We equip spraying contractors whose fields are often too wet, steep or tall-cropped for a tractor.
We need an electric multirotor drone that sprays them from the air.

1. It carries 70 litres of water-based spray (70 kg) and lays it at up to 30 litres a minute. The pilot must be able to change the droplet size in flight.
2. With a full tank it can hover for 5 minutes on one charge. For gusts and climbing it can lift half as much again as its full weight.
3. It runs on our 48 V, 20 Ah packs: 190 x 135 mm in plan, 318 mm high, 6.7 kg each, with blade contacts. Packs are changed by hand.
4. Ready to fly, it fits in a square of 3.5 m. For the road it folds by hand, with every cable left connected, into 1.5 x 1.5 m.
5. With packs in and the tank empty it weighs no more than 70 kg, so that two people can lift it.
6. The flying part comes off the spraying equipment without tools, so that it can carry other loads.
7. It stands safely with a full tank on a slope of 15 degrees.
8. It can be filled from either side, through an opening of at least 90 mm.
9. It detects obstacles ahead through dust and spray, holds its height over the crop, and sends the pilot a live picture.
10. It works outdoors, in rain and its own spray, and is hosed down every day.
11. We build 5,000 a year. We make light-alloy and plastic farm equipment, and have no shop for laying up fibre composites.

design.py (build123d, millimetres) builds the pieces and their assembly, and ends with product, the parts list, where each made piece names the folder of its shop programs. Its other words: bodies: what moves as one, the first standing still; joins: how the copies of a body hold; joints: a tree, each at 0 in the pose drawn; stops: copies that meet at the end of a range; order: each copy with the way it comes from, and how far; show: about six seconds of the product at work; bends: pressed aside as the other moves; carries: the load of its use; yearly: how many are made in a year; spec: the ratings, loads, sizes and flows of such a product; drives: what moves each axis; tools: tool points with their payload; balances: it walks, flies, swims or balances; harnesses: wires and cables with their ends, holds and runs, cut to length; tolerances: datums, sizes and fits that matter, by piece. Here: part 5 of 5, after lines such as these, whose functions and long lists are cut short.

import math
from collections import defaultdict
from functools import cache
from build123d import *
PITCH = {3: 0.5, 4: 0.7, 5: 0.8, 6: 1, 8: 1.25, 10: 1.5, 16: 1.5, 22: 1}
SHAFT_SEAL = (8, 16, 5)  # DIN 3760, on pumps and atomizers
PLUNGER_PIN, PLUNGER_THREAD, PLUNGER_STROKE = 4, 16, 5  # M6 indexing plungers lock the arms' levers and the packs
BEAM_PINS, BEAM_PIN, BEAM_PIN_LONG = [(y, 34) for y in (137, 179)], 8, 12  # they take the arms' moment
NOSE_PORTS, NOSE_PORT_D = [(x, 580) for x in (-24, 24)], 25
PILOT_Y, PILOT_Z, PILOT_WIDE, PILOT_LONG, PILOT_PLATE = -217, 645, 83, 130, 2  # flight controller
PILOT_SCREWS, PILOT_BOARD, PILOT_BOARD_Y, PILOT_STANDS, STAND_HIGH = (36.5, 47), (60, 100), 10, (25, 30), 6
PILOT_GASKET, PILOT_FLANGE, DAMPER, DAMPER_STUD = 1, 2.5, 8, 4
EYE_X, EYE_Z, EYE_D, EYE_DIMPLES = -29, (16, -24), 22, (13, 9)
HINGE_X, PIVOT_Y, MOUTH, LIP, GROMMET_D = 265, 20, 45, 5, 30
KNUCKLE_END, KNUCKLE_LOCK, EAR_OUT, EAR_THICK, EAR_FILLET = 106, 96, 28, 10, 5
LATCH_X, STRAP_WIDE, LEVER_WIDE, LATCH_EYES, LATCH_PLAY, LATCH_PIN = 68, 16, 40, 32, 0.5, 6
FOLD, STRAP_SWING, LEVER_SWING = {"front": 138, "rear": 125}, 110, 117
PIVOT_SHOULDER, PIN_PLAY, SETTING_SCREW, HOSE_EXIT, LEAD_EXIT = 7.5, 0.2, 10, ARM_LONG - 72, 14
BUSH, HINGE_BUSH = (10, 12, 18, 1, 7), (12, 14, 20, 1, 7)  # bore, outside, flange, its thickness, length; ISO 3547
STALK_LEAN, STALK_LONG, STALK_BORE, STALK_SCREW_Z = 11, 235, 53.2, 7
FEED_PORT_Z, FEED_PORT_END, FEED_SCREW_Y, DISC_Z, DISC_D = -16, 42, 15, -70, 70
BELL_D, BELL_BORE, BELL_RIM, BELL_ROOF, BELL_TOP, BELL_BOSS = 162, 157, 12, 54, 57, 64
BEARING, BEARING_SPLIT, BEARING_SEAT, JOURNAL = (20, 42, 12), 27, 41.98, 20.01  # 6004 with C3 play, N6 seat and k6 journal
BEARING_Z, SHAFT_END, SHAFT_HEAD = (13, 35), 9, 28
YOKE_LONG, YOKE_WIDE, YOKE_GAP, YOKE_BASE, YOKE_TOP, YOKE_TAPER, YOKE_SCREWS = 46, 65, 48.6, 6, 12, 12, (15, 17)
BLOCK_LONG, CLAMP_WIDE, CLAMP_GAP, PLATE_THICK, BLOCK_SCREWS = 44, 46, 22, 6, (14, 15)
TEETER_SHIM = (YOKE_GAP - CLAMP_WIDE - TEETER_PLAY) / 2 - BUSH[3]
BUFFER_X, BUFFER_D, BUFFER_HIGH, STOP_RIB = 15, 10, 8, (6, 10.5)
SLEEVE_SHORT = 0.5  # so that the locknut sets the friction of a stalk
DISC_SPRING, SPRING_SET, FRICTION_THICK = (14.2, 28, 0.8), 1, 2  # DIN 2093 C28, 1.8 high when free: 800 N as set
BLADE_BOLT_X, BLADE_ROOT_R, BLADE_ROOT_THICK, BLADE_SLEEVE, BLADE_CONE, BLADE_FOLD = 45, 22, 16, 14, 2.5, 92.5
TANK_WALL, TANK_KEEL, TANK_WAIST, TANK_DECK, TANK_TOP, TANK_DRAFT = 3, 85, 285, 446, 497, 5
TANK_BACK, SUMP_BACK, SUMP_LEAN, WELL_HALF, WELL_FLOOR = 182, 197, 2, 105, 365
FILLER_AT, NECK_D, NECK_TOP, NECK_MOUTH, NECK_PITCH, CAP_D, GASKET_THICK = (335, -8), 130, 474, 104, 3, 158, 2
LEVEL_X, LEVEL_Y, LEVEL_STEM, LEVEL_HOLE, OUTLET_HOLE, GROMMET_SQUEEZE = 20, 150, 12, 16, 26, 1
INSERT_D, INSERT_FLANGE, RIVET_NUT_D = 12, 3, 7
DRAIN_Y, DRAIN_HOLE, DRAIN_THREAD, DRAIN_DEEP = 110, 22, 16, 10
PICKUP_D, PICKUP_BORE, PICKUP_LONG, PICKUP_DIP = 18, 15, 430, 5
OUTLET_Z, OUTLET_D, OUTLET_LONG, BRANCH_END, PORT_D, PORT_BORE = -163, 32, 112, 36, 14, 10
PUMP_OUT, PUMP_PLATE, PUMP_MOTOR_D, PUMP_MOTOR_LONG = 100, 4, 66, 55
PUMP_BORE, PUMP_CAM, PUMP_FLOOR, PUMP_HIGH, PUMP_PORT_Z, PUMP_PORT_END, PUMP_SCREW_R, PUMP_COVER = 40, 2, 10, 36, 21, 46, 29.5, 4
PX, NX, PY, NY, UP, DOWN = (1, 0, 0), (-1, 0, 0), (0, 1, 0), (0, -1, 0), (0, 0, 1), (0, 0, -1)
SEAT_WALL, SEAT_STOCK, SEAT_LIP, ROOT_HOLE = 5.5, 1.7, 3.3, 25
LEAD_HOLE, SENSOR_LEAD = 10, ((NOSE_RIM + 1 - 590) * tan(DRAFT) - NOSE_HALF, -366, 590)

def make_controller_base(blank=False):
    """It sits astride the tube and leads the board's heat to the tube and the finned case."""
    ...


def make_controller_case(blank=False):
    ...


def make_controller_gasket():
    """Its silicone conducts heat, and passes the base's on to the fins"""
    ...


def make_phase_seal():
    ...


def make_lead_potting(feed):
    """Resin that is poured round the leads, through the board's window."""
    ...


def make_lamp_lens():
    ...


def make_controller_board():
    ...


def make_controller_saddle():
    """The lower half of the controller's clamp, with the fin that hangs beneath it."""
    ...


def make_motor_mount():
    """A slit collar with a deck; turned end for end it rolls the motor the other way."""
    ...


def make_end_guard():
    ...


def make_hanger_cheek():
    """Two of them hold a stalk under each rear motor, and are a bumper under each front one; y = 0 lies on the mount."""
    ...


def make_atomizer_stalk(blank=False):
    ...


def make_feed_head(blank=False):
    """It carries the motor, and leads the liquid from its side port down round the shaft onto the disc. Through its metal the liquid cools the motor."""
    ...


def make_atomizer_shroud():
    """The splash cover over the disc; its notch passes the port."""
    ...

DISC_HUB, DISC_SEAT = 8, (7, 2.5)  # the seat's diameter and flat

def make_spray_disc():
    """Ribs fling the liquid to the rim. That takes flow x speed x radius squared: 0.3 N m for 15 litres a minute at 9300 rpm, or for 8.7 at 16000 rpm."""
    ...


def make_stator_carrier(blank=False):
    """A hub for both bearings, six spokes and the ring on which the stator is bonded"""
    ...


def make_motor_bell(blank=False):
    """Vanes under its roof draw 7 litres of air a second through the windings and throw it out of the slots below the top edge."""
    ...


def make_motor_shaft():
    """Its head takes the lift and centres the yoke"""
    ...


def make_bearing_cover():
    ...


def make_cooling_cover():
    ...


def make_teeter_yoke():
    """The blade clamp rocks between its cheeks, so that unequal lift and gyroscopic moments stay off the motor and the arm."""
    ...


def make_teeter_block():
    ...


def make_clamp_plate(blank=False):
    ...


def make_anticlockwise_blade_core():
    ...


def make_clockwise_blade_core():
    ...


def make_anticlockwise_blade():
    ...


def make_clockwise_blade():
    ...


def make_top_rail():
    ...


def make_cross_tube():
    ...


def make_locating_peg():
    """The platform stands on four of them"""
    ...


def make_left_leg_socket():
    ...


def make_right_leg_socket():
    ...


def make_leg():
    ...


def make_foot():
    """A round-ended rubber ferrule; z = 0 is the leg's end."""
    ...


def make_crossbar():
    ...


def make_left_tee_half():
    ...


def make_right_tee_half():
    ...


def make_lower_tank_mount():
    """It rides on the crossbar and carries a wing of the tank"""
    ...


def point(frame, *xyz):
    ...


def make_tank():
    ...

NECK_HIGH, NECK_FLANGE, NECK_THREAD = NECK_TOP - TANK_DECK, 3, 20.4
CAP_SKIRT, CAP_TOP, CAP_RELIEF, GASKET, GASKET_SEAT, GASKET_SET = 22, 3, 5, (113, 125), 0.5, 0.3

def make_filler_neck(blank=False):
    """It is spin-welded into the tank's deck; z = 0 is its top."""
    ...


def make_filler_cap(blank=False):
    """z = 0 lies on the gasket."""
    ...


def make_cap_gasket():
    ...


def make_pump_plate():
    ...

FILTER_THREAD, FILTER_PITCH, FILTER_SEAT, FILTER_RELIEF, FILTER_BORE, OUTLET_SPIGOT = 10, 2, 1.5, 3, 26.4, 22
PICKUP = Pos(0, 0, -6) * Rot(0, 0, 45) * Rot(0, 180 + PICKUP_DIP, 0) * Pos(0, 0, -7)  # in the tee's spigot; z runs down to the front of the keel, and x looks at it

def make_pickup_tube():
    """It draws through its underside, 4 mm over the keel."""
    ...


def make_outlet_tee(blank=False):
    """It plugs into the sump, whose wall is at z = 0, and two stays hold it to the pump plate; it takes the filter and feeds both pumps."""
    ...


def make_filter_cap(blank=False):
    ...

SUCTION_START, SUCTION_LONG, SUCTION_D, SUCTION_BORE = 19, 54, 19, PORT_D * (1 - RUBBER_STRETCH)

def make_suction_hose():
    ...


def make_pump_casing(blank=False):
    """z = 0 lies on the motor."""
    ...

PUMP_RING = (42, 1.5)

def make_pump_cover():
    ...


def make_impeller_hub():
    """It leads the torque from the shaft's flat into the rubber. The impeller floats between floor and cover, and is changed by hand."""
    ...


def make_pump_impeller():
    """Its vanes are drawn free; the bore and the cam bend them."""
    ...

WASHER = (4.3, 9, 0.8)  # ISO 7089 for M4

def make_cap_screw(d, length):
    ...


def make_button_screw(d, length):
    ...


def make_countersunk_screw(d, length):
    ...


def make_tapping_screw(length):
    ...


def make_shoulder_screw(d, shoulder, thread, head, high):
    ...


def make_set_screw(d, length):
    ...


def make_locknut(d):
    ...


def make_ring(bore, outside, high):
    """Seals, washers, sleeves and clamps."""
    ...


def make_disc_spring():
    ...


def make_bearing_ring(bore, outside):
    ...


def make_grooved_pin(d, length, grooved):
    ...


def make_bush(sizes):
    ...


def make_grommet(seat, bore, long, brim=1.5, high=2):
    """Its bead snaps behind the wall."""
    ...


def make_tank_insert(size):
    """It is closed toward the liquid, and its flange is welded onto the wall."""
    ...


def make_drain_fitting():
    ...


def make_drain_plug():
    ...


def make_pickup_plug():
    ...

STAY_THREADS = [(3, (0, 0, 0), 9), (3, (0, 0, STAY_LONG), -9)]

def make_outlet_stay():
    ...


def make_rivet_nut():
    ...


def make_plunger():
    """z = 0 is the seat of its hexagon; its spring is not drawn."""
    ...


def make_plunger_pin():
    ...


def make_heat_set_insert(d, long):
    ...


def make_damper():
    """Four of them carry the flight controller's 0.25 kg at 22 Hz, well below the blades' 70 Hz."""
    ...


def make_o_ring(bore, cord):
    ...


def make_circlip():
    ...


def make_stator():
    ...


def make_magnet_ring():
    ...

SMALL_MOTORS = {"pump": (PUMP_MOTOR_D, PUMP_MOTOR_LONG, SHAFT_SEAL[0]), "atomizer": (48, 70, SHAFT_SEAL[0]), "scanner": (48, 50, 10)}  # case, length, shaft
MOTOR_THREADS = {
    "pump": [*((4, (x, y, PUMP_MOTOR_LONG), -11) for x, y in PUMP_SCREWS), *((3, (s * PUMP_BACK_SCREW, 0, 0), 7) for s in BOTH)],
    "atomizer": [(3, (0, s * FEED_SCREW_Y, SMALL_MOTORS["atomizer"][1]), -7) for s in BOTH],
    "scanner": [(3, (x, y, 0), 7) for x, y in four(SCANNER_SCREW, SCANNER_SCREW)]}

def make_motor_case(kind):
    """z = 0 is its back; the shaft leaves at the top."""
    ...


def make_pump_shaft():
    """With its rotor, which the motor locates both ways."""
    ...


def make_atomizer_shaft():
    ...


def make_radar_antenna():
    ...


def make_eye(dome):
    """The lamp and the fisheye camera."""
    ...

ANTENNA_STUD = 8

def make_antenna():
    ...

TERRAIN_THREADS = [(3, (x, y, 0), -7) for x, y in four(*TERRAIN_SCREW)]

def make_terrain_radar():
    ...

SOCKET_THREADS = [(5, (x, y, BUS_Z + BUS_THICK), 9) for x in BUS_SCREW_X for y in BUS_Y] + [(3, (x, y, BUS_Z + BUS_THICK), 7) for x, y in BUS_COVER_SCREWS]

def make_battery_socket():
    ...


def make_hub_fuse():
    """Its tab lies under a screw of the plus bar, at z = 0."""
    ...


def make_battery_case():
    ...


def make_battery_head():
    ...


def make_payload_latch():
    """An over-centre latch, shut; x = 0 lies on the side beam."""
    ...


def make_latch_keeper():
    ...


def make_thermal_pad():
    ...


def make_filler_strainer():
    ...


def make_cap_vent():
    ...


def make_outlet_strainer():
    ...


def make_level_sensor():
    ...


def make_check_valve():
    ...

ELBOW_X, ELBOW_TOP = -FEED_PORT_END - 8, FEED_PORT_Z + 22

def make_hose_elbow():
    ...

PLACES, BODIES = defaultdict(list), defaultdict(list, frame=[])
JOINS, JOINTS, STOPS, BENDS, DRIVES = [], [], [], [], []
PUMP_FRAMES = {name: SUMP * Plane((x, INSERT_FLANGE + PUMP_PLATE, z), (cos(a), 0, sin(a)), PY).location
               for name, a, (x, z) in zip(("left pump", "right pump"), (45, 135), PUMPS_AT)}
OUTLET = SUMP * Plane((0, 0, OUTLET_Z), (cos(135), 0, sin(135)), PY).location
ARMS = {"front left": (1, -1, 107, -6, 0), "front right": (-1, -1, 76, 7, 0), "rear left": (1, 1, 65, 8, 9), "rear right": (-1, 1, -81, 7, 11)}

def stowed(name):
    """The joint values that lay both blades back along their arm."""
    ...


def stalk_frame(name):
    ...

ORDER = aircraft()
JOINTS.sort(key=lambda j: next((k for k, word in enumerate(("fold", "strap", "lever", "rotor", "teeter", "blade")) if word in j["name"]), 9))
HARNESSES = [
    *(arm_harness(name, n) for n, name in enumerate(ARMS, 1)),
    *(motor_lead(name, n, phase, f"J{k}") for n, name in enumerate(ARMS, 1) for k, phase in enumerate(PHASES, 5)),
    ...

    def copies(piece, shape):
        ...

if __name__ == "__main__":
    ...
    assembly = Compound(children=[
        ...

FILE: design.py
        *copies("Controller base", make_controller_base()),  # Controller base
        *copies("Controller case", make_controller_case()),  # Controller case
        *copies("Controller gasket", make_controller_gasket()),  # Controller gasket
        *copies("Phase seal", make_phase_seal()),  # Phase seal
        *copies("Lamp lens", make_lamp_lens()),  # Lamp lens
        *copies("Controller board", make_controller_board()),  # Controller board
        *copies("Controller saddle", make_controller_saddle()),  # Controller saddle
        *copies("Motor mount", make_motor_mount()),  # Motor mount
        *copies("End guard", make_end_guard()),  # End guard
        *copies("Hanger cheek", make_hanger_cheek()),  # Hanger cheek
        *copies("Atomizer stalk", make_atomizer_stalk()),  # Atomizer stalk
        *copies("Feed head", make_feed_head()),  # Feed head
        *copies("Atomizer shroud", make_atomizer_shroud()),  # Atomizer shroud
        *copies("Spray disc", make_spray_disc()),  # Spray disc
        *copies("Stator carrier", make_stator_carrier()),  # Stator carrier
        *copies("Motor bell", make_motor_bell()),  # Motor bell
        *copies("Motor shaft", make_motor_shaft()),  # Motor shaft
        *copies("Bearing cover", make_bearing_cover()),  # Bearing cover
        *copies("Cooling cover", make_cooling_cover()),  # Cooling cover
        *copies("Teeter yoke", make_teeter_yoke()),  # Teeter yoke
        *copies("Teeter block", make_teeter_block()),  # Teeter block
        *copies("Clamp plate", make_clamp_plate()),  # Clamp plate
        *copies("Anticlockwise blade core", make_anticlockwise_blade_core()),  # Anticlockwise blade core
        *copies("Clockwise blade core", make_clockwise_blade_core()),  # Clockwise blade core
        *copies("Anticlockwise blade", make_anticlockwise_blade()),  # Anticlockwise blade
        *copies("Clockwise blade", make_clockwise_blade()),  # Clockwise blade
        *copies("Top rail", make_top_rail()),  # Top rail
        *copies("Cross tube", make_cross_tube()),  # Cross tube
        *copies("Locating peg", make_locating_peg()),  # Locating peg
        *copies("Left leg socket", make_left_leg_socket()),  # Left leg socket
        *copies("Right leg socket", make_right_leg_socket()),  # Right leg socket
        *copies("Leg", make_leg()),  # Leg
        *copies("Foot", make_foot()),  # Foot
        *copies("Crossbar", make_crossbar()),  # Crossbar
        *copies("Left tee half", make_left_tee_half()),  # Left tee half
        *copies("Right tee half", make_right_tee_half()),  # Right tee half
        *copies("Lower tank mount", make_lower_tank_mount()),  # Lower tank mount
        *copies("Tank", make_tank()),  # Tank
        *copies("Filler neck", make_filler_neck()),  # Filler neck
        *copies("Filler cap", make_filler_cap()),  # Filler cap
        *copies("Cap gasket", make_cap_gasket()),  # Cap gasket
        *copies("Pump plate", make_pump_plate()),  # Pump plate
        *copies("Outlet tee", make_outlet_tee()),  # Outlet tee
        *copies("Pickup tube", make_pickup_tube()),  # Pickup tube
        *copies("Filter cap", make_filter_cap()),  # Filter cap
        *copies("Suction hose", make_suction_hose()),  # Suction hose
        *copies("Pump casing", make_pump_casing()),  # Pump casing
        *copies("Pump cover", make_pump_cover()),  # Pump cover
        *copies("Impeller hub", make_impeller_hub()),  # Impeller hub
        *copies("Pump impeller", make_pump_impeller()),  # Pump impeller
        *copies("Screw M3x8, nylon patch", make_cap_screw(3, 8)),  # Screw M3x8, nylon patch
        *copies("Screw M3x10, nylon patch", make_cap_screw(3, 10)),  # Screw M3x10, nylon patch
        *copies("Screw M4x12, nylon patch", make_cap_screw(4, 12)),  # Screw M4x12, nylon patch
        *copies("Screw M4x14, nylon patch", make_cap_screw(4, 14)),  # Screw M4x14, nylon patch
        *copies("Screw M4x45", make_cap_screw(4, 45)),  # Screw M4x45
        *copies("Screw M4x50, nylon patch", make_cap_screw(4, 50)),  # Screw M4x50, nylon patch
        *copies("Screw M5x10, nylon patch", make_cap_screw(5, 10)),  # Screw M5x10, nylon patch
        *copies("Screw M5x14, thread lock", make_cap_screw(5, 14)),  # Screw M5x14, thread lock
        *copies("Screw M5x20, nylon patch", make_cap_screw(5, 20)),  # Screw M5x20, nylon patch
        *copies("Screw M5x40", make_cap_screw(5, 40)),  # Screw M5x40
        *copies("Screw M5x70", make_cap_screw(5, 70)),  # Screw M5x70
        *copies("Screw M6x16, thread lock", make_cap_screw(6, 16)),  # Screw M6x16, thread lock
        *copies("Screw M8x45", make_cap_screw(8, 45)),  # Screw M8x45
        *copies("Button screw M4x6, nylon patch", make_button_screw(4, 6)),  # Button screw M4x6, nylon patch
        *copies("Button screw M4x8, nylon patch", make_button_screw(4, 8)),  # Button screw M4x8, nylon patch
        *copies("Button screw M4x10, nylon patch", make_button_screw(4, 10)),  # Button screw M4x10, nylon patch
        *copies("Countersunk screw M3x8, nylon patch", make_countersunk_screw(3, 8)),  # Countersunk screw M3x8, nylon patch
        *copies("Countersunk screw M5x16, thread lock", make_countersunk_screw(5, 16)),  # Countersunk screw M5x16, thread lock
        *copies("Tapping screw 2.9x9.5", make_tapping_screw(9.5)),  # Tapping screw 2.9x9.5
        *copies("Tapping screw 2.9x13", make_tapping_screw(13)),  # Tapping screw 2.9x13
        *copies("Locknut M4", make_locknut(4)),  # Locknut M4
        *copies("Locknut M5", make_locknut(5)),  # Locknut M5
        *copies("Locknut M8", make_locknut(8)),  # Locknut M8
        *copies("Washer M4", make_ring(*WASHER)),  # Washer M4
        *copies("Latch setting screw, nylon patch", make_set_screw(8, SETTING_SCREW)),  # Latch setting screw, nylon patch
        *copies("Heat-set insert M4", make_heat_set_insert(4, 6)),  # Heat-set insert M4
        *copies("Heat-set insert M3", make_heat_set_insert(3, DAMPER_STUD)),  # Heat-set insert M3
        *copies("Standoff", make_ring(3, 4.2, PILOT_PLATE + STAND_HIGH)),  # Standoff
        *copies("Bearing outer ring", make_bearing_ring(BEARING_SPLIT + 0.1, BEARING[1])),  # Bearing outer ring
        *copies("Bearing inner ring", make_bearing_ring(BEARING[0], BEARING_SPLIT)),  # Bearing inner ring
        *copies("Pump O-ring", make_o_ring(*PUMP_RING)),  # Pump O-ring
        *copies("Filter O-ring", make_o_ring(27, 2)),  # Filter O-ring
        *copies("Grooved pin 6x32", make_grooved_pin(LATCH_PIN, LATCH_EYES, LATCH_EYES / 3)),  # Grooved pin 6x32
        *copies("Grooved pin 6x40", make_grooved_pin(LATCH_PIN, LEVER_WIDE, LEVER_WIDE / 3)),  # Grooved pin 6x40
        *copies("Frame pin", make_grooved_pin(BEAM_PIN, BEAM_PIN_LONG, BEAM_PIN_LONG - 1.4)),  # Frame pin
        *copies("Pivot screw, thread lock", make_shoulder_screw(HINGE_BUSH[0], PIVOT_SHOULDER, EAR_THICK, 22, 4)),  # Pivot screw, thread lock
        *copies("Teeter bolt", make_shoulder_screw(BUSH[0], YOKE_WIDE, 13, 16, 7)),  # Teeter bolt
        *copies("Hinge bush", make_bush(HINGE_BUSH)),  # Hinge bush
        *copies("Teeter bush", make_bush(BUSH)),  # Teeter bush
        *copies("Teeter shim", make_ring(BUSH[0] + 0.1, BUSH[2], TEETER_SHIM)),  # Teeter shim
        *copies("Pivot sleeve", make_ring(8.1, BLADE_SLEEVE, CLAMP_GAP - SLEEVE_SHORT)),  # Pivot sleeve
        *copies("Blade sleeve", make_ring(8.1, BLADE_SLEEVE, CLAMP_GAP)),  # Blade sleeve
        *copies("Disc spring", make_disc_spring()),  # Disc spring
        *copies("Bearing spacer", make_ring(BEARING[0] + 0.1, 25, BEARING_Z[1] - BEARING_Z[0] - BEARING[2])),  # Bearing spacer
        *copies("Plunger", make_plunger()),  # Plunger
        *copies("Plunger pin", make_plunger_pin()),  # Plunger pin
        *copies("Friction washer", make_ring(BLADE_SLEEVE + 0.2, 32, FRICTION_THICK)),  # Friction washer
        *copies("Circlip", make_circlip()),  # Circlip
        *copies("Hinge grommet", make_grommet(GROMMET_D, 26, LIP + 0.5)),  # Hinge grommet
        *copies("Front root grommet", make_grommet(ROOT_HOLE, 15, SEAT_WALL + 1)),  # Front root grommet
        *copies("Rear root grommet", make_grommet(ROOT_HOLE, 20, SEAT_WALL + 1)),  # Rear root grommet
        *copies("Port grommet", make_grommet(NOSE_PORT_D, 22, 4.5)),  # Port grommet
        *copies("Tube grommet", make_grommet(LEAD_EXIT, 11, 3.5)),  # Tube grommet
        *copies("Lead grommet", make_grommet(LEAD_HOLE, 5, 5)),  # Lead grommet
        *copies("Tank insert M4", make_tank_insert(4)),  # Tank insert M4
        *copies("Tank insert M5", make_tank_insert(5)),  # Tank insert M5
        *copies("Drain fitting", make_drain_fitting()),  # Drain fitting
        *copies("Drain washer", make_ring(DRAIN_THREAD + 0.2, 24, GASKET_THICK)),  # Drain washer
        *copies("Drain plug", make_drain_plug()),  # Drain plug
        *copies("Pickup plug", make_pickup_plug()),  # Pickup plug
        *copies("Outlet stay", make_outlet_stay()),  # Outlet stay
        *copies("Motor stator", make_stator()),  # Motor stator
        *copies("Motor magnet ring", make_magnet_ring()),  # Motor magnet ring
        *copies("Pump motor", make_motor_case("pump")),  # Pump motor
        *copies("Pump motor shaft", make_pump_shaft()),  # Pump motor shaft
        *copies("Atomizer motor", make_motor_case("atomizer")),  # Atomizer motor
        *copies("Atomizer motor shaft", make_atomizer_shaft()),  # Atomizer motor shaft
        *copies("Radar scanner drive", make_motor_case("scanner")),  # Radar scanner drive
        *copies("Radar scanner antenna", make_radar_antenna()),  # Radar scanner antenna
        *copies("Fill lamp", make_eye(4)),  # Fill lamp
        *copies("Fisheye camera", make_eye(7)),  # Fisheye camera
        *copies("Terrain radar", make_terrain_radar()),  # Terrain radar
        *copies("Antenna", make_antenna()),  # Antenna
        *copies("Battery socket", make_battery_socket()),  # Battery socket
        *copies("Battery case", make_battery_case()),  # Battery case
        *copies("Battery head", make_battery_head()),  # Battery head
        *copies("Payload latch", make_payload_latch()),  # Payload latch
        *copies("Latch keeper", make_latch_keeper()),  # Latch keeper
        *copies("Thermal pad", make_thermal_pad()),  # Thermal pad
        *copies("Front lead potting", make_lead_potting(feed=False)),  # Front lead potting
        *copies("Rear lead potting", make_lead_potting(feed=True)),  # Rear lead potting
        *copies("Hub fuse", make_hub_fuse()),  # Hub fuse
        *copies("Damper", make_damper()),  # Damper
        *copies("Filler strainer", make_filler_strainer()),  # Filler strainer
        *copies("Cap vent", make_cap_vent()),  # Cap vent
        *copies("Outlet strainer", make_outlet_strainer()),  # Outlet strainer
        *copies("Level sensor", make_level_sensor()),  # Level sensor
        *copies("Check valve", make_check_valve()),  # Check valve
        *copies("Hose elbow", make_hose_elbow()),  # Hose elbow
        *copies("Hose clamp", make_ring(SUCTION_D - 0.7, SUCTION_D + 0.5, 7)),  # Hose clamp
        *copies("Shaft seal", make_ring(SHAFT_SEAL[0], SHAFT_SEAL[1] + 0.3, SHAFT_SEAL[2])),  # Shaft seal
        *copies("Teeter buffer", make_ring(0, BUFFER_D, BUFFER_HIGH)),  # Teeter buffer
        *copies("Outlet grommet", make_grommet(OUTLET_HOLE, OUTLET_SPIGOT - GROMMET_SQUEEZE, TANK_WALL, 4, 3)),  # Outlet grommet
        *copies("Rivet nut M5", make_rivet_nut()),  # Rivet nut M5
        *copies("Level grommet", make_grommet(LEVEL_HOLE, LEVEL_STEM - GROMMET_SQUEEZE, TANK_WALL)),  # Level grommet
    ])


def made(folder, material, finish):
    return {"folder": folder, "material": material, "finish": finish}


def standard(name):
    return {"bought": name, "material": STAINLESS, "finish": STAINLESS}


def unit(name, material, finish, grams, *threads):
    return {"bought": name, "material": material, "finish": finish, "grams": grams, **({"threads": list(threads)} if threads else {})}


def thread(male, d, at, length, pitch=None):
    return {"male": male, "d": d, "pitch": pitch or PITCH[d], "from": list(at), "to": [at[0], at[1], at[2] + length]}


def tapped_holes(threads):
    return [thread(False, *t) for t in threads]


BLACK, COAT, ANODISED, BOARD, RUBBER, STAINLESS = "black plastic", "black paint", "#1c1c1e anodised aluminium", "green plastic", "black rubber", "stainless steel"
FRAMELESS = "frameless brushless outrunner motor, stator 145 x 26, 68 rpm/V, 48 V 4700 W, sensorless"
PUMP_MOTOR = "brushless motor with driver and Hall encoder, 48 V 120 W 3000 rpm, CAN, IP67"
ATOMIZER_MOTOR = "brushless motor with driver, 48 V 500 W 16000 rpm, PWM input, MR30 socket, IP67"
PLUNGER = "spring-loaded indexing plunger M6, pin 4, stroke 5, with knob"
RADAR = "imaging radar scanner 12 V 4 W, with motor, encoder and slip ring"
PACK = "lithium battery pack 13S 48 V 20 Ah 960 Wh, with protection, thermistor, fuse and switch"


def running(turns):
    return {**{drive["joint"]: 360 * turns for drive in DRIVES}, **{f"{name} teeter": -pose[3] for name, pose in ARMS.items()},
            **{f"{name} blade {k}": fold for name, pose in ARMS.items() for k, fold in ((1, 0), (2, -pose[4]))}}


def every_arm(joint, angle):
    return {f"{name} {joint}": angle for name in ARMS}


def folded(beam, angle):
    return {f"{beam} {side} fold": angle for side in ("left", "right")}


SHOW = [({joint: angle for name in ARMS for joint, angle in stowed(name).items()}, 0.6),
        (every_arm("lock", PLUNGER_STROKE), 0.1), (every_arm("lever", LEVER_SWING), 0.2), (every_arm("strap", STRAP_SWING), 0.2),
        (folded("front", FOLD["front"]), 0.7), (folded("rear", FOLD["rear"]), 0.6), (folded("rear", 0), 0.6), (folded("front", 0), 0.7),
        (every_arm("strap", 0), 0.2), (every_arm("lever", 0), 0.2), (every_arm("lock", 0), 0.1), (running(0), 0.5), (running(3), 2.5)]

# From the sump to each pump's inlet, and from each delivery hose onto its disc.
FLOWS = [*({"of": "water", "bar": 0.5, "in": point(OUTLET * PICKUP, 0, 0, PICKUP_LONG - 70), "out": point(frame, 5 - PUMP_PORT_END, 0, PUMP_MOTOR_LONG + PUMP_PORT_Z), "bore": 8} for frame in PUMP_FRAMES.values()),
         *({"of": "water", "bar": 1, "in": point(stalk_frame(name), ELBOW_X, 0, ELBOW_TOP - STALK_LONG - 3), "out": point(stalk_frame(name), 0, 6.4, DISC_Z - STALK_LONG + 10), "bore": 4}
           for name in ("rear left", "rear right"))]

product = {
    "name": "Agricultural spraying quadcopter drone, 70 litres",
    "yearly": 5000,
    "pieces": {
        "Crossbeam": made("crossbeam", "aluminium A380", COAT),
        "Side beam": made("side_beam", "aluminium 6061-T6", ANODISED),
        "Cable duct": made("cable_duct", "PVC", BLACK),
        "Handle": made("handle", "PA6-GF30", BLACK),
        "Antenna post": made("antenna_post", "ASA", BLACK),
        "Pack guide": made("pack_guide", "PA6-GF30", BLACK),
        "Bus bar": made("bus_bar", "copper", "tin"),
        "Bus cover": made("bus_cover", "PC-ABS V0", BLACK),
        "Hood frame": made("hood_frame", "PA6-GF30", BLACK),
        "Hood": made("hood", "PC-ABS", "#0b62c4 plastic"),
        "Grille": made("grille", "aluminium 5052-H32", ANODISED),
        "Flight controller plate": made("flight_controller_plate", "aluminium 5052-H32", "aluminium"),
        "Flight controller case": made("flight_controller_case", "aluminium A380", "grey paint"),
        "Flight controller gasket": made("flight_controller_gasket", "rubber EPDM", RUBBER),
        "Cable seal": made("cable_seal", "rubber EPDM", RUBBER),
        "Flight controller board": made("flight_controller_board", "FR4", BOARD),
        "Hub box": made("hub_box", "PC-ABS V0", BLACK),
        "Central hub lid": made("central_hub_lid", "PC-ABS V0", BLACK),
        "Payload hub lid": made("payload_hub_lid", "PC-ABS V0", BLACK),
        "Central hub gasket": made("central_hub_gasket", "rubber EPDM", RUBBER),
        "Payload hub gasket": made("payload_hub_gasket", "rubber EPDM", RUBBER),
        "Central hub board": made("central_hub_board", "FR4", BOARD),
        "Payload hub board": made("payload_hub_board", "FR4", BOARD),
        "Sensor head": made("sensor_head", "aluminium A380", COAT),
        "Radome": made("radome", "ASA", "#2a2a2c plastic"),
        "Radome gasket": made("radome_gasket", "foam", RUBBER),
        "Sensor bracket": made("sensor_bracket", "aluminium 5052-H32", ANODISED),
        "Root flange": made("root_flange", "aluminium 6061-T6", ANODISED),
        "Inner tube": made("inner_tube", "aluminium 6061-T6", ANODISED),
        "Outer tube": made("outer_tube", "aluminium 6061-T6", ANODISED),
        "Left cradle": made("left_cradle", "aluminium A380", COAT),
        "Right cradle": made("right_cradle", "aluminium A380", COAT),
        "Knuckle": made("knuckle", "aluminium 7075-T6", ANODISED),
        "Clamp strap": made("clamp_strap", "aluminium 6061-T6", ANODISED),
        "Latch lever": made("latch_lever", "aluminium 6061-T6", "#0b62c4 anodised aluminium"),
        "Controller base": made("controller_base", "aluminium A380", COAT),
        "Controller case": made("controller_case", "aluminium A380", COAT),
        "Controller gasket": made("controller_gasket", "silicone", RUBBER),
        "Phase seal": made("phase_seal", "rubber EPDM", RUBBER),
        "Lamp lens": made("lamp_lens", "PC", "white plastic"),
        "Controller board": made("controller_board", "FR4", BOARD),
        "Controller saddle": made("controller_saddle", "PA6-GF30", BLACK),
        "Motor mount": made("motor_mount", "aluminium 6061-T6", ANODISED),
        "End guard": made("end_guard", "PA6-GF30", BLACK),
        "Hanger cheek": made("hanger_cheek", "PA6-GF30", BLACK),
        "Atomizer stalk": made("atomizer_stalk", "PA6-GF30", BLACK),
        "Feed head": made("feed_head", "aluminium A380", COAT),
        "Atomizer shroud": made("atomizer_shroud", "PA6-GF30", BLACK),
        "Spray disc": made("spray_disc", "PPS-GF40", BLACK),
        "Stator carrier": made("stator_carrier", "aluminium A380", COAT),
        "Motor bell": made("motor_bell", "aluminium 6061-T6", ANODISED),
        "Motor shaft": made("motor_shaft", "stainless steel 420", "stainless steel"),
        "Bearing cover": made("bearing_cover", "aluminium 5052-H32", ANODISED),
        "Cooling cover": made("cooling_cover", "aluminium 5052-H32", ANODISED),
        "Teeter yoke": made("teeter_yoke", "aluminium 6061-T6", ANODISED),
        "Teeter block": made("teeter_block", "aluminium 6061-T6", ANODISED),
        "Clamp plate": made("clamp_plate", "aluminium 7075-T6", ANODISED),
        "Anticlockwise blade core": made("anticlockwise_blade_core", "PA6-GF30", "#3a3b40 plastic"),  # of the same nylon as its blade
        "Clockwise blade core": made("clockwise_blade_core", "PA6-GF30", "#3a3b40 plastic"),  # of the same nylon as its blade
        "Anticlockwise blade": made("anticlockwise_blade", "PA6-GF30", "#3a3b40 plastic"),
        "Clockwise blade": made("clockwise_blade", "PA6-GF30", "#3a3b40 plastic"),
        "Top rail": made("top_rail", "aluminium 6061-T6", COAT),
        "Cross tube": made("cross_tube", "aluminium 6061-T6", COAT),
        "Locating peg": made("locating_peg", "aluminium 6061-T6", COAT),
        "Left leg socket": made("left_leg_socket", "aluminium 6061-T6", COAT),
        "Right leg socket": made("right_leg_socket", "aluminium 6061-T6", COAT),
        "Leg": made("leg", "aluminium 6061-T6", ANODISED),
        "Foot": made("foot", "rubber EPDM", "black rubber"),
        "Crossbar": made("crossbar", "aluminium 6061-T6", ANODISED),
        "Left tee half": made("left_tee_half", "PA6-GF30", BLACK),
        "Right tee half": made("right_tee_half", "PA6-GF30", BLACK),
        "Lower tank mount": made("lower_tank_mount", "aluminium 6063-T6", ANODISED),
        "Tank": made("tank", "HDPE", "white plastic"),
        "Filler neck": made("filler_neck", "HDPE", "white plastic"),
        "Filler cap": made("filler_cap", "PP", "#55524e plastic"),
        "Cap gasket": made("cap_gasket", "rubber EPDM", "black rubber"),
        "Pump plate": made("pump_plate", "aluminium 5052-H32", ANODISED),
        "Outlet tee": made("outlet_tee", "HDPE", BLACK),
        "Pickup tube": made("pickup_tube", "HDPE", "white plastic"),
        "Filter cap": made("filter_cap", "PP", BLACK),
        "Suction hose": made("suction_hose", "silicone", "white rubber"),

        "Pump casing": made("pump_casing", "PPS-GF40", BLACK),
        "Pump cover": made("pump_cover", "PPS-GF40", BLACK),
        "Impeller hub": made("impeller_hub", "sintered stainless steel", STAINLESS),
        "Pump impeller": made("pump_impeller", "rubber FKM", "black rubber"),
        "Screw M3x8, nylon patch": standard("ISO4762 M3x8"),
        "Screw M3x10, nylon patch": standard("ISO4762 M3x10"),
        "Screw M4x12, nylon patch": standard("ISO4762 M4x12"),
        "Screw M4x14, nylon patch": standard("ISO4762 M4x14"),
        "Screw M4x45": standard("ISO4762 M4x45"),
        "Screw M4x50, nylon patch": standard("ISO4762 M4x50"),
        "Screw M5x10, nylon patch": standard("ISO4762 M5x10"),
        "Screw M5x14, thread lock": standard("ISO4762 M5x14"),
        "Screw M5x20, nylon patch": standard("ISO4762 M5x20"),
        "Screw M5x40": standard("ISO4762 M5x40"),
        "Screw M5x70": standard("ISO4762 M5x70"),
        "Screw M6x16, thread lock": standard("ISO4762 M6x16"),
        "Screw M8x45": standard("ISO4762 M8x45"),
        "Button screw M4x6, nylon patch": standard("ISO7380 M4x6"),
        "Button screw M4x8, nylon patch": standard("ISO7380 M4x8"),
        "Button screw M4x10, nylon patch": standard("ISO7380 M4x10"),
        "Countersunk screw M3x8, nylon patch": standard("ISO10642 M3x8"),
        "Countersunk screw M5x16, thread lock": standard("ISO10642 M5x16"),
        "Tapping screw 2.9x9.5": standard("TAPPING 2.9x9.5"),
        "Tapping screw 2.9x13": standard("TAPPING 2.9x13"),
        "Locknut M4": standard("ISO10511 M4"),
        "Locknut M5": standard("ISO7040 M5"),
        "Locknut M8": standard("ISO7040 M8"),
        "Washer M4": standard("ISO7089 M4"),
        "Latch setting screw, nylon patch": standard("ISO4026 M8x10"),
        "Heat-set insert M4": {"bought": "INSERT M4x6"},
        "Heat-set insert M3": {"bought": "INSERT M3x4"},
        "Standoff": {"bought": "STANDOFF M3x8"},
        "Bearing outer ring": {"bought": "BEARING 6004"},
        "Bearing inner ring": {"bought": "BEARING 6004"},
        "Pump O-ring": {"bought": "ORING 42x1.5", "material": "rubber FKM"},
        "Filter O-ring": {"bought": "ORING 27x2", "material": "rubber FKM"},
        "Grooved pin 6x32": unit("centre-grooved pin ISO 8742 6 x 32", STAINLESS, STAINLESS, 7),
        "Grooved pin 6x40": unit("centre-grooved pin ISO 8742 6 x 40", STAINLESS, STAINLESS, 9),
        "Frame pin": unit("grooved pin ISO 8740 8 x 12", STAINLESS, STAINLESS, 5),
        "Pivot screw, thread lock": unit("low-head shoulder screw 12 x 7.5, M10, A4-80", STAINLESS, STAINLESS, 23, thread(True, 10, (0, 0, -PIVOT_SHOULDER), -EAR_THICK)),
        "Teeter bolt": unit("shoulder screw ISO 7379 10 x 65, M8", STAINLESS, STAINLESS, 55, thread(True, 8, (0, 0, -YOKE_WIDE), -13)),
        "Hinge bush": unit("flanged plain bearing 12 x 14 x 7, PTFE-lined bronze", "bronze", "bronze", 4),
        "Teeter bush": unit("flanged plain bearing 10 x 12 x 7, PTFE-lined bronze", "bronze", "bronze", 3),
        "Teeter shim": unit("precision shim washer 10 x 18, 0.1 to 0.7 thick, chosen at assembly", STAINLESS, STAINLESS, 0.4),
        "Pivot sleeve": unit("spacer sleeve 8.1 x 14 x 21.5", STAINLESS, STAINLESS, 18),
        "Blade sleeve": unit("spacer sleeve 8.1 x 14 x 22", STAINLESS, STAINLESS, 18),
        "Disc spring": unit("disc spring DIN 2093 C28, 28 x 14.2 x 0.8", STAINLESS, STAINLESS, 3),
        "Bearing spacer": unit("ground spacer ring 20 x 25 x 10", "steel", "steel", 14),
        "Plunger": unit(PLUNGER, STAINLESS, STAINLESS, 4, thread(True, 6, (0, 0, 0), PLUNGER_THREAD)),
        "Plunger pin": unit(PLUNGER, STAINLESS, "blackened steel", 4),
        "Friction washer": unit("nylon thrust washer 14 x 32 x 2", "PA6", BLACK, 1.5),
        "Circlip": unit("circlip DIN 471 20 x 1.2", "spring steel", "blackened steel", 2),
        "Hinge grommet": unit("cable grommet 30 / 26", "rubber EPDM", RUBBER, 3),
        "Front root grommet": unit("cable grommet 25 / 15", "rubber EPDM", RUBBER, 3),
        "Rear root grommet": unit("cable grommet 25 / 20", "rubber EPDM", RUBBER, 2),
        "Port grommet": unit("cable grommet 25 / 22", "rubber EPDM", RUBBER, 2),
        "Tube grommet": unit("cable grommet 14 / 11", "rubber EPDM", RUBBER, 1),
        "Lead grommet": unit("cable grommet 10 / 5", "rubber EPDM", RUBBER, 1),
        "Tank insert M4": unit("blind spin-weld boss with moulded-in stainless insert M4", "HDPE", "white plastic", 4, thread(False, 4, (0, 0, INSERT_FLANGE), -10)),
        "Tank insert M5": unit("blind spin-weld boss with moulded-in stainless insert M5", "HDPE", "white plastic", 4, thread(False, 5, (0, 0, INSERT_FLANGE), -10)),
        "Drain fitting": unit("spin-weld fitting M16 x 1.5", "HDPE", "white plastic", 5, thread(False, DRAIN_THREAD, (0, 0, DRAIN_DEEP), -DRAIN_DEEP - TANK_WALL)),
        "Drain washer": unit("sealing washer 16 x 24 x 2", "rubber FKM", RUBBER, 1),
        "Drain plug": unit("winged drain plug M16 x 1.5", "PP", "white plastic", 4, thread(True, DRAIN_THREAD, (0, 0, 0), -12)),
        "Pickup plug": unit("ribbed end plug for tube 18 x 1.5", "HDPE", "white plastic", 1),
        "Outlet stay": unit("hexagon spacer M3 x 75", "aluminium", ANODISED, 6, *tapped_holes(STAY_THREADS)),
        "Motor stator": unit(FRAMELESS, "electrical steel and copper", "copper", 1150),
        "Motor magnet ring": unit(FRAMELESS, "steel and NdFeB", "steel", 530),
        "Pump motor": unit(PUMP_MOTOR, "aluminium", COAT, 440, *tapped_holes(MOTOR_THREADS["pump"])),
        "Pump motor shaft": unit(PUMP_MOTOR, STAINLESS, STAINLESS, 30),
        "Atomizer motor": unit(ATOMIZER_MOTOR, "aluminium", COAT, 310, *tapped_holes(MOTOR_THREADS["atomizer"])),
        "Atomizer motor shaft": unit(ATOMIZER_MOTOR, STAINLESS, STAINLESS, 54, thread(True, 4, (0, 0, SMALL_MOTORS["atomizer"][1] - DISC_Z + DISC_HUB - 0.5), 7.5)),
        "Radar scanner drive": unit(RADAR, "aluminium", COAT, 210, *tapped_holes(MOTOR_THREADS["scanner"])),
        "Radar scanner antenna": unit(RADAR, "FR4", BOARD, 190),
        "Fill lamp": unit("LED lamp module 12 V 2 W, sealed", "aluminium", "aluminium", 16, thread(True, EYE_D, (0, 0, 0), -14)),
        "Fisheye camera": unit("fisheye camera module 12 V 1 W, sealed", "aluminium", COAT, 18, thread(True, EYE_D, (0, 0, 0), -14)),
        "Terrain radar": unit("terrain radar 24 GHz, 12 V 2 W, CAN", "PC", BLACK, 110, *tapped_holes(TERRAIN_THREADS)),
        "Antenna": unit("helical antenna for GNSS or radio link, M10 stud", "PC", BLACK, 35, thread(True, 10, (0, 0, 0), -ANTENNA_STUD)),
        "Battery socket": unit("blade socket for packs, 80 V 300 A, 450 A for 10 s, with terminal block", "PA6-GF30 V0", BLACK, 280, *tapped_holes(SOCKET_THREADS)),
        "Battery case": unit(PACK, "aluminium", "aluminium", 6000),
        "Battery head": unit(PACK, "PC", BLACK, 700),
        "Payload latch": unit("over-centre toggle latch clip with sprung wire bail and safety catch, 2 kN", STAINLESS, STAINLESS, 95),
        "Latch keeper": unit("keeper plate for toggle latch", STAINLESS, STAINLESS, 38),
        "Thermal pad": unit("self-adhesive soft thermal pad 72 x 48 x 1.25, 6 W/mK", "silicone", "grey rubber", 12),
        "Front lead potting": unit("soft polyurethane potting resin", "polyurethane rubber", RUBBER, 4),
        "Rear lead potting": unit("soft polyurethane potting resin", "polyurethane rubber", RUBBER, 4),
        "Hub fuse": unit("sealed bolt-on fuse 15 A 80 V, slow, 3 kA, with M5 tab and lead", "PA6-GF30 V0", BLACK, 9),
        "Damper": unit("silicone gel mount 8 x 8, M3 male and female, 1.2 N/mm", "silicone", "grey rubber", 1.5,
                       thread(True, 3, (0, 0, 0), -DAMPER_STUD), thread(False, 3, (0, 0, DAMPER), -DAMPER_STUD)),
        "Filler strainer": unit("filler strainer basket 104 mm, 50 mesh", "PP", "grey plastic", 25),
        "Cap vent": unit("umbrella vent valve 12 mm", "rubber FKM", RUBBER, 3),
        "Outlet strainer": unit("filter element 26 x 70, 50 mesh", STAINLESS, STAINLESS, 12),
        "Level sensor": unit("hydrostatic level sensor 12 V, CAN", "PP", BLACK, 45),
        "Check valve": unit("check valve 0.2 bar, 14 mm push-fit with grip ring and O-ring, for hose 12 x 9", "PP", BLACK, 22),
        "Hose elbow": unit("elbow, 1/2 inch push-fit with grip ring and O-ring, for hose 12 x 9", "PP", BLACK, 6),
        "Hose clamp": unit("stepless ear clamp 19 mm", STAINLESS, STAINLESS, 2),
        "Shaft seal": unit("rotary shaft seal 8 x 16 x 5", "rubber FKM", RUBBER, 2),
        "Teeter buffer": unit("rubber buffer 10 x 8", "rubber EPDM", RUBBER, 1),
        "Outlet grommet": unit("tank grommet 26 / 22", "rubber FKM", RUBBER, 4),
        "Rivet nut M5": unit("rivet nut M5 with reduced head", STAINLESS, STAINLESS, 2, thread(False, 5, (0, 0, 0), -9)),
        "Level grommet": unit("tank grommet 16 / 12", "rubber FKM", RUBBER, 2),
    },
    "bodies": dict(BODIES),
    "joins": JOINS,
    "joints": JOINTS,
    "stops": STOPS,
    "bends": BENDS,
    "drives": DRIVES,
    "balances": True,
    "tools": [{"on": "Tank-1", "at": [0, 0, WELL_FLOOR], "payload_kg": 70}],
    "carries": [{"on": ["Tank-1"], "newtons": 690}],
    "order": ORDER,
    "harnesses": HARNESSES,
    "show": [{"move": move, "seconds": seconds} for move, seconds in SHOW],
    "spec": {"grams": 54000, "volts": 48, "use": "outdoor", "flows": FLOWS,  # the mass with both packs is an estimate
             "loads": [{"on": "Teeter yoke-1", "newtons": 540, "way": UP}, {"on": "Handle-1", "newtons": 600, "way": UP}]},
    "tolerances": {
        "Stator carrier": {"features": [{"at": [BEARING_SEAT / 2, 0, z + BEARING[2] / 2], "size": "JS6"} for z in BEARING_Z]},
        "Motor bell": {"features": [{"at": [BEARING[0] / 2, 0, BELL_TOP], "size": "JS6"}]},
        "together": [["Crossbeam", "Side beam"]]},
}
product["pieces"]["Rivet nut M5"]["set"] = True
product["pieces"]["Filler neck"]["threads"] = [thread(True, NECK_D, (0, 0, 0), -NECK_THREAD, NECK_PITCH)]
product["pieces"]["Filler cap"]["threads"] = [thread(False, NECK_D, (0, 0, -CAP_SKIRT), CAP_SKIRT - GASKET_SEAT - CAP_RELIEF, NECK_PITCH)]
product["pieces"]["Outlet tee"]["threads"] = [thread(True, OUTLET_D, (0, 0, OUTLET_LONG), -FILTER_THREAD - 1, FILTER_PITCH)]
product["pieces"]["Filter cap"]["threads"] = [thread(False, OUTLET_D, (0, 0, -FILTER_THREAD), FILTER_THREAD + FILTER_SEAT - FILTER_RELIEF, FILTER_PITCH)]
